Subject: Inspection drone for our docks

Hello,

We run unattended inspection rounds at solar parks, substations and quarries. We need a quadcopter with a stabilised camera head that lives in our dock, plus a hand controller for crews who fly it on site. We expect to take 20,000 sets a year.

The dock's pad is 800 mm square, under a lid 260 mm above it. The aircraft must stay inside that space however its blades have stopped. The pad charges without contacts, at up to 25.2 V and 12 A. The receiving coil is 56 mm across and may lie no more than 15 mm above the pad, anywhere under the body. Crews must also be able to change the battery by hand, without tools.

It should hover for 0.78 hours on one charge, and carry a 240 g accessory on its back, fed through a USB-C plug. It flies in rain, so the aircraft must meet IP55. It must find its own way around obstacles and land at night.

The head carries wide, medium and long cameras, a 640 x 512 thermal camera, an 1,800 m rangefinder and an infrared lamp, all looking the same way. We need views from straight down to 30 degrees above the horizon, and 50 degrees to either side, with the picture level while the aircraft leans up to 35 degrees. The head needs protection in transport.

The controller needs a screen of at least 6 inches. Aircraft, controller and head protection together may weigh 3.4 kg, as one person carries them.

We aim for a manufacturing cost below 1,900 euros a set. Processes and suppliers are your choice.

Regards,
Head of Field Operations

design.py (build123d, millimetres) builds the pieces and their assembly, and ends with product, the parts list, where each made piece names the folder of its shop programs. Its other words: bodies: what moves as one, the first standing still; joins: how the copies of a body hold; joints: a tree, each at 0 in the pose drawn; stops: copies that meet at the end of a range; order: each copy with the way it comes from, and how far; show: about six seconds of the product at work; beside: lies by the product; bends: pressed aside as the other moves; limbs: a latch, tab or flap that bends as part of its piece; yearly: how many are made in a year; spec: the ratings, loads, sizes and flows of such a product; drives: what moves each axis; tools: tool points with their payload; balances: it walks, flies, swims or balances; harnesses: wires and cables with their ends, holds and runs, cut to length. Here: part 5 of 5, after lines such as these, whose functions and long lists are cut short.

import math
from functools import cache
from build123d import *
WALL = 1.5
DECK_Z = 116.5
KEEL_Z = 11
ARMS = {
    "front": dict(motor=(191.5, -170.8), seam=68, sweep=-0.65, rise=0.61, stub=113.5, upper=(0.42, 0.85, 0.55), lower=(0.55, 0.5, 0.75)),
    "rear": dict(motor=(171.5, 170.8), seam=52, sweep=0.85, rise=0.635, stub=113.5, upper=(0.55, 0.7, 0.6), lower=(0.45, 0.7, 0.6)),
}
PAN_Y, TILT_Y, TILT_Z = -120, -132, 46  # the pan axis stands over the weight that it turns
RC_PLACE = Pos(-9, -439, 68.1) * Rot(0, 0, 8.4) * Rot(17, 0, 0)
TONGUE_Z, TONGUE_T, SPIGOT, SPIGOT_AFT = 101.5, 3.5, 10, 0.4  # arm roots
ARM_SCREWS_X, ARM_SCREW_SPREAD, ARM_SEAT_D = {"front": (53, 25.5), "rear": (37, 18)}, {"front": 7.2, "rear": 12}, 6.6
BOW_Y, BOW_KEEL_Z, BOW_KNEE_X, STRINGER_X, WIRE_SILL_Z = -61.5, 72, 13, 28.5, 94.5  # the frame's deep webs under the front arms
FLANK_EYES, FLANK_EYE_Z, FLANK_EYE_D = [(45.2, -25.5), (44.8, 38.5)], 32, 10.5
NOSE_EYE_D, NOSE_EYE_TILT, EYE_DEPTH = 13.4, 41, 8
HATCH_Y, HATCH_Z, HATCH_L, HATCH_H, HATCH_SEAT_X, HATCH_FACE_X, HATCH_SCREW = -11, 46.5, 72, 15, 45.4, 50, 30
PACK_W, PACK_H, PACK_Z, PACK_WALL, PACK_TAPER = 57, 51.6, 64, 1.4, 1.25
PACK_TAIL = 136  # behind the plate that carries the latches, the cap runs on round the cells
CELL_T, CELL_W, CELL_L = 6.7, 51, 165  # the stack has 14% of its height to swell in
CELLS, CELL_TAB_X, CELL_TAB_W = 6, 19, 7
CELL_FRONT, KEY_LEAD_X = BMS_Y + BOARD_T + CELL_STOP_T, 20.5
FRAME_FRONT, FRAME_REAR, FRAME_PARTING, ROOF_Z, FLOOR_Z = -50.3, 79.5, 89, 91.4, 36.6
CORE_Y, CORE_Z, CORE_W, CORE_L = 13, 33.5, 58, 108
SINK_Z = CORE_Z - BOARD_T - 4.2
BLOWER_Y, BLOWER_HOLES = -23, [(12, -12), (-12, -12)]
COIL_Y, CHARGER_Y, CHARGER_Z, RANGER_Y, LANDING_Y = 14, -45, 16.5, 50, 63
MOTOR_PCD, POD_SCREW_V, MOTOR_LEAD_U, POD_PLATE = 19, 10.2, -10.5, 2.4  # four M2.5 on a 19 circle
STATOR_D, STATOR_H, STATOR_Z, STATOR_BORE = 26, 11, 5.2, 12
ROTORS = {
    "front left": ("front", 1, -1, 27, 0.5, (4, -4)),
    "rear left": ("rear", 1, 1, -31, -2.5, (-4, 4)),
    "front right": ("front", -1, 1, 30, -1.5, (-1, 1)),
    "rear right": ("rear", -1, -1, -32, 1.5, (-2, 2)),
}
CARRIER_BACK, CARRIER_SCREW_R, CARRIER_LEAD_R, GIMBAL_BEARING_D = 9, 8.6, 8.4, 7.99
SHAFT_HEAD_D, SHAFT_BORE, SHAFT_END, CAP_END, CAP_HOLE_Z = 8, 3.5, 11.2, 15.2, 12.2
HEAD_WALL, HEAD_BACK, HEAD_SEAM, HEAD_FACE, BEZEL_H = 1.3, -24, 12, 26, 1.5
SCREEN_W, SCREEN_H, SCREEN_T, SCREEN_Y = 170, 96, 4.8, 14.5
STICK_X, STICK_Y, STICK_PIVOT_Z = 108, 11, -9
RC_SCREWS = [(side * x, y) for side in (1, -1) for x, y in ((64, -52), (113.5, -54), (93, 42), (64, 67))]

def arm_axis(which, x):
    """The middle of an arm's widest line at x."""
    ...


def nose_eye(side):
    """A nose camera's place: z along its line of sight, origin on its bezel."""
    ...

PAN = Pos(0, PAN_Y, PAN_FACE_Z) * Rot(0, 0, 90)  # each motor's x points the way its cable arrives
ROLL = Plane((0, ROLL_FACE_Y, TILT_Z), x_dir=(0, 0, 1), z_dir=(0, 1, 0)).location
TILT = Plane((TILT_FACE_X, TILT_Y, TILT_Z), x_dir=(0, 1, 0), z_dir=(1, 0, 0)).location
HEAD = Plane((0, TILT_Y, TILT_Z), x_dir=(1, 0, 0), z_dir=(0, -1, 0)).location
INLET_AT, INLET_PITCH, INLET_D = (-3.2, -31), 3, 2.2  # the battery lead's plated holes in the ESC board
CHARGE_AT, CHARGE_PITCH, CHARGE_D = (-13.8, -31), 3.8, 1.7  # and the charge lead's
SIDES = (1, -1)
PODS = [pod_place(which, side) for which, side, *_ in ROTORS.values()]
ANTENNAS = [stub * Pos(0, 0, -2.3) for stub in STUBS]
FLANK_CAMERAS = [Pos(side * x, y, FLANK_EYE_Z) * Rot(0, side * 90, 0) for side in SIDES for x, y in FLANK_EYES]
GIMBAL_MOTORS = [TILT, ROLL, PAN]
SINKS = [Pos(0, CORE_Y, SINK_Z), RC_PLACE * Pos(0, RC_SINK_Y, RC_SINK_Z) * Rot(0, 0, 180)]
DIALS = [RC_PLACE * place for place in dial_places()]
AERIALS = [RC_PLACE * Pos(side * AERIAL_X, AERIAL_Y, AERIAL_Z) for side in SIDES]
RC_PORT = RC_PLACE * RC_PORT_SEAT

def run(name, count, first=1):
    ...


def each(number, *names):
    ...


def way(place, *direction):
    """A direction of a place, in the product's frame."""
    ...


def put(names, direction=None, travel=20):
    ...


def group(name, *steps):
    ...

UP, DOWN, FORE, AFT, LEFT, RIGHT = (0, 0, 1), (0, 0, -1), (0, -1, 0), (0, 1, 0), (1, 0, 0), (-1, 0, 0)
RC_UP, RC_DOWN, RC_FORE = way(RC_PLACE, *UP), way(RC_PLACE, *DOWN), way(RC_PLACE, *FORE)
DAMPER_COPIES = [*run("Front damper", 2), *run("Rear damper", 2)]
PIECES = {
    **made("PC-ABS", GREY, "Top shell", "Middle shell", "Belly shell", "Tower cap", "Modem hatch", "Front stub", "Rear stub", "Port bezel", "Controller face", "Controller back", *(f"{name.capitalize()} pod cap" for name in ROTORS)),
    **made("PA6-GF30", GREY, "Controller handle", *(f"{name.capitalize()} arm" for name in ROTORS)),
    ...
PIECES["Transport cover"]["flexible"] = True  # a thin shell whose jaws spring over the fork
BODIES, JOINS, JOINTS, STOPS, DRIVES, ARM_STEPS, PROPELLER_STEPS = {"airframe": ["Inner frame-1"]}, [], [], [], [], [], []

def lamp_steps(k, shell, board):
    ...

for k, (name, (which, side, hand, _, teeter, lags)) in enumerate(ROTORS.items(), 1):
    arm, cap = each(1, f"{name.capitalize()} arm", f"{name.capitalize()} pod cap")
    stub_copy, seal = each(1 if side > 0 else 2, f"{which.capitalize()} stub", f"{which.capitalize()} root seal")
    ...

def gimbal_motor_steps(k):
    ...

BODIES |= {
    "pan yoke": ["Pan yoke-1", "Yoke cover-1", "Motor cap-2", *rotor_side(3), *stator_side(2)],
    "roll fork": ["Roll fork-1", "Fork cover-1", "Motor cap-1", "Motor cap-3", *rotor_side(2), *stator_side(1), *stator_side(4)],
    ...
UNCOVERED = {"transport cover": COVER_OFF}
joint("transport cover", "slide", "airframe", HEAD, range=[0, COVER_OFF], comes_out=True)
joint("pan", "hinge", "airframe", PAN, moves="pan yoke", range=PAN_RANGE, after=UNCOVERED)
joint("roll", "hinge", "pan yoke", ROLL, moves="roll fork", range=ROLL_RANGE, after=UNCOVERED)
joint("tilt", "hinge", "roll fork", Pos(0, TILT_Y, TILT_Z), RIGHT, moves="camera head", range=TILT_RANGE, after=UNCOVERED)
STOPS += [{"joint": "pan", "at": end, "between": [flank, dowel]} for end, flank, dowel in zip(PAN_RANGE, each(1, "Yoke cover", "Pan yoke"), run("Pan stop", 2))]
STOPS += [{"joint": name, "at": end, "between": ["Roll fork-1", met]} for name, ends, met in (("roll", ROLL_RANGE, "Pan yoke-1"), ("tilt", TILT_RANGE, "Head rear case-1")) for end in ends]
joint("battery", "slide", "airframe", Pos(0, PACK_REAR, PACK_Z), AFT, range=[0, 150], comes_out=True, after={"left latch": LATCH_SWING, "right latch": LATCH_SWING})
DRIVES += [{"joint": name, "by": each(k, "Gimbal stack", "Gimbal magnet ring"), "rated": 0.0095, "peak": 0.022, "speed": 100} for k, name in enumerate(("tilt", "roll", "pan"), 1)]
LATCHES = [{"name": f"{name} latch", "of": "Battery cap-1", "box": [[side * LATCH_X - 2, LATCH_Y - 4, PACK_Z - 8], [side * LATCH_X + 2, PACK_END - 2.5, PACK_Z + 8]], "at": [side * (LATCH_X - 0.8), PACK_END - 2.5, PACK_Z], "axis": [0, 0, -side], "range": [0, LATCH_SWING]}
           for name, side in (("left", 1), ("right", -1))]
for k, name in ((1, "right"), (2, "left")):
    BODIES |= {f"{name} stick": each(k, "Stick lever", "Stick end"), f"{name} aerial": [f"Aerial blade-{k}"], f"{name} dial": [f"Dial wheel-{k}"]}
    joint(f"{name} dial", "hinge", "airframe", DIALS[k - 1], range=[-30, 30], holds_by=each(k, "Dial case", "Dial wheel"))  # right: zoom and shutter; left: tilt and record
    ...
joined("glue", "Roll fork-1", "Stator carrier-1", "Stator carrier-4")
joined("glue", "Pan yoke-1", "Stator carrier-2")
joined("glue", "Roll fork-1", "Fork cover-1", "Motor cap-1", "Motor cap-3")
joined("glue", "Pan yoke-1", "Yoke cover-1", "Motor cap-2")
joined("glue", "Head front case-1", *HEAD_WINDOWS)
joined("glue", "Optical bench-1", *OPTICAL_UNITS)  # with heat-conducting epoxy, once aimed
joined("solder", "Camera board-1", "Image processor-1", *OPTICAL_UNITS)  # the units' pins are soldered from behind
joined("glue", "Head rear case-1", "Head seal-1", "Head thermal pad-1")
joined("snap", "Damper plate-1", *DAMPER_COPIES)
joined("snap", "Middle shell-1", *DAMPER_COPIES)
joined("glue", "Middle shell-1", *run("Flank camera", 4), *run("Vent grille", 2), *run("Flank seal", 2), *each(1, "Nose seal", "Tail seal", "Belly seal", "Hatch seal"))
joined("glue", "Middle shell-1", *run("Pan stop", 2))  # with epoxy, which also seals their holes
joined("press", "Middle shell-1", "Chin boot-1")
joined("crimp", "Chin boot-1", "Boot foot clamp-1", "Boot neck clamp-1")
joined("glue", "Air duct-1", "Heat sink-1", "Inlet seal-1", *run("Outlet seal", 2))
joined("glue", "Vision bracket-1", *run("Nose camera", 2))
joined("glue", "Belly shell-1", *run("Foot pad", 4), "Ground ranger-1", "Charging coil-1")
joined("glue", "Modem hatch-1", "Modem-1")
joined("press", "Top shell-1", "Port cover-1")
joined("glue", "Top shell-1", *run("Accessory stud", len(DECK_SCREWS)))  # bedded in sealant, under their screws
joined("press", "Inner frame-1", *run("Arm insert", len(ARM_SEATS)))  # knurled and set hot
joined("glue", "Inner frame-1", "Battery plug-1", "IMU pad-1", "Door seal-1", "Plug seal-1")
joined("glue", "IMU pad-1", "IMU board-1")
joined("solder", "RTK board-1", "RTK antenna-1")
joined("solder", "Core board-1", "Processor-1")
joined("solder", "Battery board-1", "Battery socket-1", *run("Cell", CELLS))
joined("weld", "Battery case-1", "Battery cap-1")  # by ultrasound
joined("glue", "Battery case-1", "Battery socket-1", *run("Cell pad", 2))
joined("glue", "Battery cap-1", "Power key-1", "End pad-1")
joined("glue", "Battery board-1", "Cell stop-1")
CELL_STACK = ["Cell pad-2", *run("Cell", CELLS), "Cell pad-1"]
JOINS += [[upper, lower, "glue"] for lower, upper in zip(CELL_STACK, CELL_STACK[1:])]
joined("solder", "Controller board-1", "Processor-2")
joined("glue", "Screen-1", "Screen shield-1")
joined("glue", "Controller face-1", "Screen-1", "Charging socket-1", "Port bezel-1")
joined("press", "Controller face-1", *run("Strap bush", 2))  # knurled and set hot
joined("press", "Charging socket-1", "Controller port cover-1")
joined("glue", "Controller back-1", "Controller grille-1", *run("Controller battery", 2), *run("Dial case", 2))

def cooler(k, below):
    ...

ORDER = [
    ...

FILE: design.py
    group("gimbal", put("Head rear case-1"), put("Head thermal pad-1", FORE, 45), put("@optics", FORE, 45), put(run("Bench screw", 3), FORE, 50), put("Roll fork-1", AFT, 50), *gimbal_motor_steps(1), *gimbal_motor_steps(4),
          put("Pan yoke-1", AFT, 50), *gimbal_motor_steps(2), *gimbal_motor_steps(3), put("Head seal-1", FORE, 30), put("@head front", FORE, 30), put(run("Head screw", 4), FORE, 25),
          put("@motor cap 1", LEFT), put("Motor cap-3", RIGHT), put("@motor cap 2", AFT), put("Fork cover-1", DOWN, 35), put("Yoke cover-1", LEFT, 40)),
    group("suspension", put("Damper plate-1"), put(DAMPER_COPIES, DOWN)), put("@suspension", UP),
    put("@gimbal", DOWN, 110), put("Pan insulator-1", UP), put("Pan board-1", UP), put(run("Plate screw", 4), UP),
    put([*run("Flank seal", 2), "Nose seal-1", "Tail seal-1"], UP),
    group("receiver", put("RTK board-1"), put("RTK antenna-1", UP)),
    group("top", put("Top shell-1"), put("Tower O-ring-1", UP), put("@receiver", UP), put("Tower cap-1", UP, 30), put(run("Tower screw", 3), DOWN, 30), *lamp_steps(5, "Top shell-1", "Beacon board-1"),
          put("Port board-1", DOWN), put(run("Board screw", 2, 4), DOWN), put("Port cover-1", UP)),
    put("@top", UP, 30), put(run("Accessory stud", 4), UP), put(run("Stud screw", 4), UP), put(run("Deck screw", 2), UP), put(run("Chin screw", 4), DOWN),
    put("Belly seal-1", DOWN, 30),
    group("belly", put("Belly shell-1"), put(run("Foot pad", 4), DOWN), put(["Charging coil-1", "Ground ranger-1", "Charger board-1"], UP), put(run("Board screw", 3), UP), *lamp_steps(6, "Belly shell-1", "Landing board-1")),
    put("@belly", DOWN, 30), put(run("Belly screw", 4), DOWN, 30),
    *PROPELLER_STEPS,
    group("cells", put(CELL_STACK[0]), *(put(name, UP) for name in CELL_STACK[1:])),
    group("battery cap", put("Battery cap-1"), put("Power key-1", AFT), put("End pad-1", FORE, 50)),
    group("battery", put("Battery board-1"), put("Battery socket-1", FORE), put("Cell stop-1", AFT), put("@cells", AFT), put("@battery cap", AFT, 60), put("Battery case-1", FORE, 150)),
    put("@battery", AFT, 150),
    put("Transport cover-1", FORE, 60),
    group("controller main", put("Controller board-1"), put("Processor-2", RC_DOWN), cooler(2, RC_DOWN), put("@cooler 2", RC_DOWN), put(run("Sink bolt", 4), RC_UP), put(run("Sink nut", 4), RC_DOWN)),
    group("controller back", put("Controller back-1"), put("Controller handle-1", RC_DOWN), put(run("Handle screw", 4), RC_UP, 30), put([*run("Controller battery", 2), "Controller grille-1"], RC_UP, 30),
          *(put(each(k, "Dial case", "Dial wheel"), RC_UP) for k in (1, 2)),
          *(put(each(k, "Aerial base", "Aerial blade"), RC_UP) for k in (1, 2)), put(run("Aerial screw", 2), RC_UP)),
    group("display", put("Screen-1"), put("Screen shield-1", RC_DOWN)),
    group("controller", put("Controller face-1"), put(run("Strap bush", 2), RC_FORE), put("@display", RC_UP), *(put(each(k, "Stick module", "Stick lever"), RC_DOWN, 35) for k in (1, 2)), put(run("Stick screw", 6), RC_DOWN, 25), put(run("Stick end", 2), RC_UP),
          put(["Left keypad-1", "Right keypad-1", "Charging socket-1"], RC_DOWN, 25), put("@controller main", RC_DOWN), put(run("Controller screw", 6), RC_DOWN),
          put("@controller back", RC_DOWN, 30), put(run("Case screw", len(RC_SCREWS)), RC_DOWN, 45), put("Port bezel-1", RC_FORE), put("Controller port cover-1", RC_FORE)),
    put("@controller", UP),
]

# ======================================================================== Wiring
# Rails: VBAT 22.1 V, 10 A in hover, 20 A climbing and 27 A for seconds, from the cells through the battery board's 30 A fuse and its switch,
#   both in the plus side, and "Battery lead" to the ESC board. The dock's coil feeds it through the charger board, which holds 12 A and
#   25.2 V, "Charge lead" and a 15 A fuse. ESC board: 5 V 0.5 A for the arm lamps, 3.3 V for its controllers.
#   Core board, 1.9 A through a 3 A fuse and "ESC link", with a 3 A converter for each rail: 9 V for the gimbal (1.5 A, 2.7 A peak),
#   5 V for the processor and 3.3 V (1.3 A), +5V_AUX for sensors, modem, lamps and blower (1.9 A), +5V_USB for the port (0.9 A, behind a current limiter).
# Rotor motors: six MOSFETs, a shunt and an STSPIN32F0A each on the ESC board, sensorless and held to 10 A, and to 25 A together, by the four arm harnesses. There are no brakes.
# Gimbal motors and their Hall encoders: STSPIN233 (1.3 A) and TMAG5273 on the pan and axis boards, which make their own 3.3 V, by "Gimbal link"
#   and the three shaft harnesses. The head's video runs beside them in one unbroken micro-coax.
# Fisheye cameras and link antennas: coax to the core board. IMU, RTK receiver, compass, ranger, modem and blower: core board, each sensor on a bus of its own.
# Stop: at the power key the battery board's controller opens its MOSFETs, which cuts every drive; ground stays common.
# Hand controller: 7.2 V 3 A from two fused packs; 5 V, switched at the power button, for processor, screen and blower; 3.3 V for sticks and dials.
def spot(place, *point):
    return [round(v, 2) for v in (place * Pos(*point)).position]


def socket(board, ref, **more):
    return {"board": board, "ref": ref, **more}


def coax_socket(board, number, towards):
    return socket(board, f"J{number}", exit=list(towards))


def lead(on, at, out, place=Location(), **more):
    return {"on": on, "by": "lead", "at": spot(place, *at), "out": way(place, *out), **more}


def glued(on, at, along, by="glue"):
    return {"by": by, "on": on, "at": list(at), "along": list(along)}


def cap_grip(k, off=-0.25):
    """The grommet that grips the wires, and the coax beside them, where they enter a motor's cap."""
    place = GIMBAL_MOTORS[k - 1]
    return {"by": f"Cap grommet-{k}", "at": spot(place, 12.1, 0, CAP_HOLE_Z + off), "along": way(place, *RIGHT)}


def wires(nets, size="AWG30 PTFE", amps=0.3, signal=None):
    """Pin-to-pin wires from end a to end b; those of the supply carry amps."""
    colours, out = iter(("white", "yellow", "green", "blue", "violet", "grey")), []
    for pin, net in enumerate(nets.split(), 1):
        power = "red" if net.startswith(("+", "VBAT", "PACK0", "PACK1", "COIL", "CHARGE")) else "black" if net in ("GND", "LAMP", "FAN", "AC2") else None
        out.append([net, f"a.{pin}", f"b.{pin}", f"{size} {power}" if power else f"{signal or size} {next(colours)}", amps if power else 0.02])
    return {"wires": out}


def cable(kind, d, amps=0.1):
    return {"cables": [{"kind": kind, "d": d, "from": "a", "to": "b", "amps": amps}]}


def link(name, after, a, b, conductors, *via, cover=None):
    """A harness with two ends; via holds free lengths, points and holds."""
    holds = {f"h{k}": item for k, item in enumerate(via) if isinstance(item, dict)}
    path = ["a", *(f"h{k}" if isinstance(item, dict) else list(item) if isinstance(item, tuple) else item for k, item in enumerate(via)), "b"]
    HARNESSES.append({"name": name, "after": after, "ends": {"a": a, "b": b}, "holds": holds, "runs": [{"via": path, "cover": cover} if cover else path], **conductors})


def in_arm(which, side, x, aft=0.0):
    middle = arm_axis(which, x)
    return [side * x, round(middle.Y + aft, 1), round(middle.Z - 2, 1)]


HARNESSES = []
CORE, ESC, CHARGER, RC_MAIN = each(1, "Core board", "ESC board", "Charger board", "Controller board")
COAX = cable("coax", 0.81)
for k, (name, (which, side, *_)) in enumerate(ROTORS.items(), 1):
    pod, end, front, screwed = PODS[k - 1], -1 if which == "front" else 1, which == "front", f"Arm screw-{4 * k}"
    dab = glued("Inner frame-1", (side * 20.2, -55, 98.5), (-side * 0.2, 0.96, 0.2)) if front else glued("Inner frame-1", (side * 9, 28.7, 103.3), (side * 0.1, -0.98, 0.2))
    potting = {**glued(f"Motor grommet-{k}", spot(pod, MOTOR_LEAD_U, 0, 0), DOWN), "after": f"Motor windings-{k}"}  # neutral-cure silicone fills the bush round the leads, and keeps the rain out of the pod
    mouth, throat = ([*in_arm(which, side, x, SPIGOT_AFT)[:2], WIRE_SILL_Z + 3] for x in ARM_SCREWS_X[which])
    HARNESSES.append({
        "name": f"{name.capitalize()} arm", "after": screwed,
        "ends": {"motor": lead(f"Motor windings-{k}", (MOTOR_LEAD_U, 0, STATOR_Z - 1.1), DOWN, pod), "lamp": socket(f"Lamp board-{k}", "J1", out=way(pod, -0.5, 0, 0.87), after=f"Lamp board-{k}"), "esc": socket(ESC, f"J{k}", out=[0, 0.6 * end, 0.8])},
        "holds": {"fork": {"at": in_arm(which, side, ARMS[which]["motor"][0] - 26), "along": [-side, -ARMS[which]["sweep"], -ARMS[which]["rise"]]}, "dab": dab, "potting": potting},
        "runs": [["motor", 4.1, "potting", 32 if front else 34, "fork"], ["lamp", 36 if front else 40, "fork"], ["dab", 33, "esc"],
                 {"via": ["fork", 197 if front else 204, in_arm(which, side, 110, -4 * end), in_arm(which, side, ARMS[which]["seam"] + 4), mouth, throat, "dab"], "cover": "twisted"}],
        "wires": [*([f"{phase}{k}", f"motor.{n + 1}", f"esc.{2 * n + 1}", f"AWG22 silicone {colour}", 5] for n, (phase, colour) in enumerate(zip("UVW", ("black", "grey", "white")))),
                  ["+5V", "lamp.1", "esc.2", "AWG30 PTFE red", 0.05], ["LAMP", "lamp.2", "esc.4", "AWG30 PTFE black", 0.05]],
    })
    first = 11 if side > 0 else 16
    down = [(side * 47, -76.5, 90), (side * 37, -70, 78), (side * 35, -62, 62), (side * 34, -40, 40)] if front else [(side * 37, 59, 86), (side * 35, 56, 60), (side * 35, 50, 38)]
    link(f"{name.capitalize()} antenna", screwed, lead(f"Link antenna-{k}", (0, 0, 0), DOWN, ANTENNAS[k - 1]), coax_socket(CORE, first + (1 if front else 4), AFT), COAX,
         194, in_arm(which, side, 104), in_arm(which, side, ARMS[which]["seam"] - 8, 2), *down)
    eye = FLANK_CAMERAS[k - 1].position
    link(f"{name.capitalize()} flank camera", "Frame screw-4", lead(f"Flank camera-{k}", (eye.X - side * (EYE_DEPTH - 1), eye.Y - 3.5 * end, FLANK_EYE_Z - 2), (0, -end, 0)), coax_socket(CORE, first + (2 if front else 3), (0, end, 0)), COAX, 24)
    if front:
        n = 1 if side > 0 else 2
        link(f"{name.capitalize()} nose camera", "Bracket screw-2", lead(f"Nose camera-{n}", (0, 3.5, 1 - EYE_DEPTH), (0, 0.8, -0.5), nose_eye(side)), coax_socket(CORE, first, FORE), COAX,
             132, (side * 33, -105, 94), (side * 35, -87, 83), (side * 35, -78, 70), (side * 29, -57, 45))

RANGER_NETS = "+5V_AUX GND RANGER_SDA RANGER_SCL"
link("Battery lead", "ESC screw-4", {**lead("Battery plug-1", (INLET_AT[0], FRAME_FRONT - 4, PACK_Z + 6), UP), "by": "solder", "row": list(LEFT), "pitch": INLET_PITCH}, socket(ESC, "J5", out=[0, -0.5, 0.87]),
     wires("VBAT PACK_SDA PACK_SCL GND", "AWG14 silicone", 20, "AWG28 PTFE"), 56, (INLET_AT[0], -56, 90), (INLET_AT[0], -54, 107))
link("ESC link", "Sink screw-4", socket(ESC, "J7"), socket(CORE, "J1"), wires("+22V +22V +22V GND GND GND ESC_TX ESC_RX PACK_SDA PACK_SCL", "AWG28 PTFE", 0.65), 87, (13, -55.5, 88), (19, -56, 64), (12, -53, 38))
link("IMU link", "Frame screw-4", socket("IMU board-1", "J1"), socket(CORE, "J4"), wires("+3V3 GND SCK MOSI MISO GYRO_CS BARO_CS GYRO_INT", amps=0.05), 97, (19, 68.5, 96), (28, 73.8, 94), (34, 74, 84), (36, 63, 42))
link("Blower lead", "Sink screw-4", lead("Blower-1", (-15, CORE_Y + BLOWER_Y + 6, SINK_Z - 4), RIGHT), socket(CORE, "J8"), wires("+5V_AUX FAN", amps=0.15), 39, (-22, CORE_Y + BLOWER_Y + 6.3, SINK_Z - 4), (-34, 7, 25))
link("Modem link", "Hatch screw-2", lead("Modem-1", (7.2 - HATCH_FACE_X, -2, HATCH_Z), LEFT), socket(CORE, "J7"), wires("+5V_AUX GND LTE_P LTE_N", amps=0.4), 26, (-36, 2, 39), cover="twisted")
link("Gimbal link", "Plate screw-4", socket("Pan board-1", "J1"), socket(CORE, "J2"), wires("+9V +9V +9V GND GND GND GIMBAL", "AWG30 PTFE", 0.51, "AWG32 PTFE"),
     60, (20, -100, 107), (23.3, -82, 106.5), (15, -70, 103), glued("Inner frame-1", (11, BOW_Y, TONGUE_Z + 0.6), AFT), 138, (11.5, -50, 103), (20, -14, 106), (35, -14, 92), (36, -14, 42), cover="twisted")
link("Port link", "Tail seal-1", socket("Port board-1", "J1", keyed="red housings"), socket(CORE, "J3", keyed="red housings"), wires("+5V_USB GND USB_P USB_N USB_ID", "AWG28 PTFE", 0.9, "AWG30 PTFE"),
     178, (-2, -54, 113), (-4, -10, 108), (-22, -14, 109), (-35, -14, 92), (-36, -14, 42), cover="twisted")
link("RTK link", "Tail seal-1", socket("RTK board-1", "J1"), socket(CORE, "J5"), wires("+5V_AUX GND RTK_TX RTK_RX COMPASS_SDA COMPASS_SCL", amps=0.2), 125, (-8, 60, 103), (-19, 68.5, 96), (-28, 73.8, 94), (-34, 74, 84), (-36, 62, 42))
link("Beacon lead", "Beacon board-1", socket("RTK board-1", "J2", out=list(DOWN)), socket("Beacon board-1", "J1", out=list(DOWN)), wires("+5V_AUX LAMP", amps=0.05), 34, (4, 62, 106))
link("Belly link", "Belly seal-1", socket(CHARGER, "J1"), socket(CORE, "J6"), wires(f"{RANGER_NETS} LANDING", "AWG28 PTFE", 0.7, "AWG30 PTFE"), 88, (39, -48, 24), (36, -25, 22), (38, -4, 22))
link("Charge lead", "Belly seal-1", socket(CHARGER, "J2"), socket(ESC, "J6", after="ESC screw-4"), wires("GND CHARGE", "AWG16 silicone", 12), 98, (-20, -56, 60), (-15, -56, 90), (CHARGE_AT[0], -51, 106))
link("Coil lead", "Board screw-3", lead("Charging coil-1", (-23, COIL_Y - 14, KEEL_Z + WALL + 3.5), (0, -0.6, 0.8)), socket(CHARGER, "J3", out=[-0.6, 0, 0.8]), wires("COIL AC2", "AWG18 silicone", 13), 52, (-25, -25, 21))
link("Ranger lead", "Landing board-1", lead("Ground ranger-1", (4, RANGER_Y + 4.5, KEEL_Z + WALL + 3), (0, 0.95, 0.3)), socket(CHARGER, "J4"), wires(RANGER_NETS, amps=0.05), 135, (12, 59, 18), (25, 55, 16), (31, 30, 15), (36, -24, 16), (39, -40, 17))
link("Landing lamp lead", "Landing board-1", socket("Landing board-1", "J1", out=[0.5, 0, 0.87]), socket(CHARGER, "J5"), wires("+5V_AUX GND LANDING", amps=0.65), 125, (24, 56, 19), (30, -6, 18), (38, -30, 19))

# The ways through the shafts, from the airframe's side to the head's. Each carries the head's 0.62 A, and 0.3 A for each motor beyond it.
PAN_WAY = [spot(PAN, 0, 0, 10), spot(PAN, 0, 0, 0), (2, PAN_Y + 10, 89.6), (2, -102, 89.4), (1, -87, 77), (0, -74.5, 64)]
ROLL_WAY = [spot(ROLL, 0, 0, 10), spot(ROLL, 0, 0, 0), (8, -90, 45.5), (21, -90.5, 46), (29.5, -96.5, 45), (36.5, -106, 46)]
TILT_WAY = [spot(TILT, 0, 0, 10), spot(TILT, 0, 0, -2), spot(HEAD, 6, 5, 4)]
GIMBAL_BUS = "+9V GND GIMBAL"
link("Pan shaft", "Plate screw-4", socket("Pan board-1", "J2", out=way(PAN, -0.6, 0, 0.8)), socket("Axis board-2", "J1", out=way(ROLL, 0.85, 0, 0.5), after="Axis screw-4"), wires(GIMBAL_BUS, "AWG28 PTFE", 1.22, "AWG36 PTFE"),
     95, spot(PAN, 4, 0, 14.5), *PAN_WAY, cap_grip(2), 6.2)
link("Roll shaft", "Axis screw-4", socket("Axis board-2", "J2", out=way(ROLL, 0, -0.7, 0.7)), socket("Axis board-1", "J1", out=way(TILT, 0.85, 0, 0.5)), wires(GIMBAL_BUS, "AWG30 PTFE", 0.92, "AWG36 PTFE"),
     84, spot(ROLL, 0, 3, 13.2), *ROLL_WAY, cap_grip(1), 6.2)
link("Tilt shaft", "Axis screw-2", socket("Axis board-1", "J2", out=way(TILT, 0, -0.7, 0.7)), socket("Camera board-1", "J1", out=list(FORE)), wires(GIMBAL_BUS, "AWG32 PTFE", 0.62, "AWG36 PTFE"),
     66, spot(TILT, 0, 3, 13.2), *TILT_WAY)
link("Video", "Plate screw-4", {**coax_socket(CORE, 21, FORE), "fitted_in_place": True}, {**coax_socket("Camera board-1", 8, LEFT), "after": "Camera screw-3"}, cable("coax", 0.48, 0.02),
     150, (31, -30, 32), (33, -26, 45), (33, -18, 92), (20, -19, 108), (8.5, -50, 104), glued("Inner frame-1", (8.5, BOW_Y, TONGUE_Z - 0.2), FORE, "tape"),
     145, (14.2, -82, 103), (8, -95, 109), spot(PAN, 4, -2, 14.5), *PAN_WAY, cap_grip(2, 0.75), 87, spot(ROLL, 4, 0, 13.7), *ROLL_WAY, cap_grip(1, 0.75), 78, spot(TILT, 4, 0, 13.7), *TILT_WAY, spot(HEAD, -1.5, 4.7, -5))
PHASES = {"wires": [[phase, f"a.{pin}", f"b.{pin}", "AWG36 PTFE orange", 0.3] for pin, phase in enumerate("UVW", 1)]}
TAILS = [lead(f"Gimbal windings-{k}", (-CARRIER_LEAD_R, 0, 6.6), UP, place, row=way(place, *AFT), pitch=0.9) for k, place in enumerate(GIMBAL_MOTORS, 1)]
link("Tilt motor", "Axis board-1", TAILS[0], socket("Axis board-1", "J3", out=way(TILT, *DOWN)), PHASES, 2.45)
link("Roll motor", "Axis board-2", TAILS[1], socket("Axis board-2", "J3", out=way(ROLL, *DOWN)), PHASES, 2.45)
link("Pan motor", "Plate screw-4", TAILS[2], socket("Pan board-1", "J3", out=way(PAN, 0.3, -0.5, 0.8)), PHASES, 11, spot(PAN, -CARRIER_LEAD_R, 0, 11))

OVER_CELLS = PACK_Z + CELLS * CELL_T / 2 + 0.7
link("Power key", "@battery cap", lead("Power key-1", (KEY_LEAD_X, PACK_TAIL, PACK_Z), FORE), socket("Battery board-1", "J2", out=[0, 0.95, 0.3]), wires("KEY_FEED WAKE", "AWG36 PTFE"),
     127, (21, 133.3, 70), (22, 133.3, 82), (22.5, 127, OVER_CELLS + 0.8), (22.5, 97, OVER_CELLS + 0.8), glued(f"Cell-{CELLS}", (22.5, 30, OVER_CELLS), FORE, "tape"), 70)

RC_CLOSED = "Controller screw-6"
for k, side in enumerate(SIDES, 1):
    name = "Right" if side > 0 else "Left"
    link(f"{name} stick", RC_CLOSED, lead(f"Stick module-{k}", (side * (STICK_X - 13.5), STICK_Y + 6, -15), (-side, 0, 0), RC_PLACE), socket(RC_MAIN, f"J{2 + k}"), wires(f"+3V3 GND STICK{k - 1}_X STICK{k - 1}_Y", amps=0.02), 21)
    link(f"{name} dial", RC_CLOSED, lead(f"Dial case-{k}", (0, -9.5, -1), FORE, DIALS[k - 1]), socket(RC_MAIN, f"J{9 + k}", keyed="black housings"), wires(f"+3V3 GND DIAL{k - 1} DIAL{k - 1}_KEY", amps=0.02), 55, spot(RC_PLACE, side * 94, 18, -28))
    link(f"{name} pack", RC_CLOSED, lead(f"Controller battery-{k}", (side * 52, 36, -27), AFT, RC_PLACE), socket(RC_MAIN, f"J{k}"), wires(f"PACK{k - 1} NTC{k - 1} GND", "AWG24", 1.5, "AWG28"), 52, spot(RC_PLACE, side * 58, 56, -24))
    link(f"{name} aerial", RC_CLOSED, lead(f"Aerial base-{k}", (0, -15, 2), FORE, AERIALS[k - 1]), coax_socket(RC_MAIN, 4 + k, way(RC_PLACE, *AFT)), COAX, 46, spot(RC_PLACE, side * 88, 58, -28))
link("Controller charge", RC_CLOSED, lead("Charging socket-1", (14, 0, -14), DOWN, RC_PORT), socket(RC_MAIN, "J7"), wires("VBAT GND", "AWG24", 2), 25)
link("Controller data", RC_CLOSED, lead("Charging socket-1", (-14, 0, -14), DOWN, RC_PORT), socket(RC_MAIN, "J12"), wires("USB_P USB_N GND", amps=0.02), 24, cover="twisted")
link("Controller blower", RC_CLOSED, lead("Blower-2", (-6, BLOWER_Y - 15, -4), FORE, SINKS[1]), socket(RC_MAIN, "J8"), wires("+5V FAN", amps=0.15), 35, spot(RC_PLACE, 8, 66, -17))
link("Screen", RC_CLOSED, lead("Screen-1", (-8, SCREEN_Y + SCREEN_H / 2 - 3, -4.2), AFT, RC_PLACE, row=way(RC_PLACE, *LEFT)), socket(RC_MAIN, "J9"), cable("FFC 20-way 0.5 pitch", 0.15, 0.3), 18, spot(RC_PLACE, -8, 66, -7.5))

product = {
    "name": "Dock quadcopter with three-axis camera gimbal and hand controller",
    "yearly": 20000,
    "pieces": PIECES,
    "bodies": BODIES,
    "joins": JOINS,
    "joints": JOINTS,
    "stops": STOPS,
    "limbs": LATCHES,
    "bends": [["Transport cover-1", name] for name in ("Roll fork-1", "Motor cap-1", "Motor cap-3")],
    "drives": DRIVES,
    "tools": [{"on": "Top shell-1", "at": [0, -40, DECK_Z], "payload_kg": 0.24}, {"on": "Head front case-1", "at": [0, TILT_Y - HEAD_FACE - BEZEL_H, TILT_Z], "payload_kg": 0}],
    "balances": True,
    "beside": ["Controller handle-1"],
    "harnesses": HARNESSES,
    "order": ORDER,
    "show": [
        {"move": UNCOVERED, "seconds": 0.8},
        *({"move": {**{f"{name} rotor": rotor[2] * 720 * n for name, rotor in ROTORS.items()}, "pan": pan, "roll": roll, "tilt": tilt}, "seconds": 1.4, "steady": True}
          for n, (pan, roll, tilt) in enumerate([(50, 0, -30), (-50, 25, -90), (0, -30, 40), (0, 0, 0)], 1)),
    ],
    # ip: the bay is sealed at every seam and opening and breathes through two membranes; the cooling air has a duct of its own
    "spec": {"grams": 3165, "volts": 22.1, "watts": 212, "ip": 55, "run_hours": 0.78, "loads": [{"on": f"Motor base-{k}", "newtons": 10.3, "way": list(UP), "at": list(pod.position)} for k, pod in enumerate(PODS, 1)]},
}
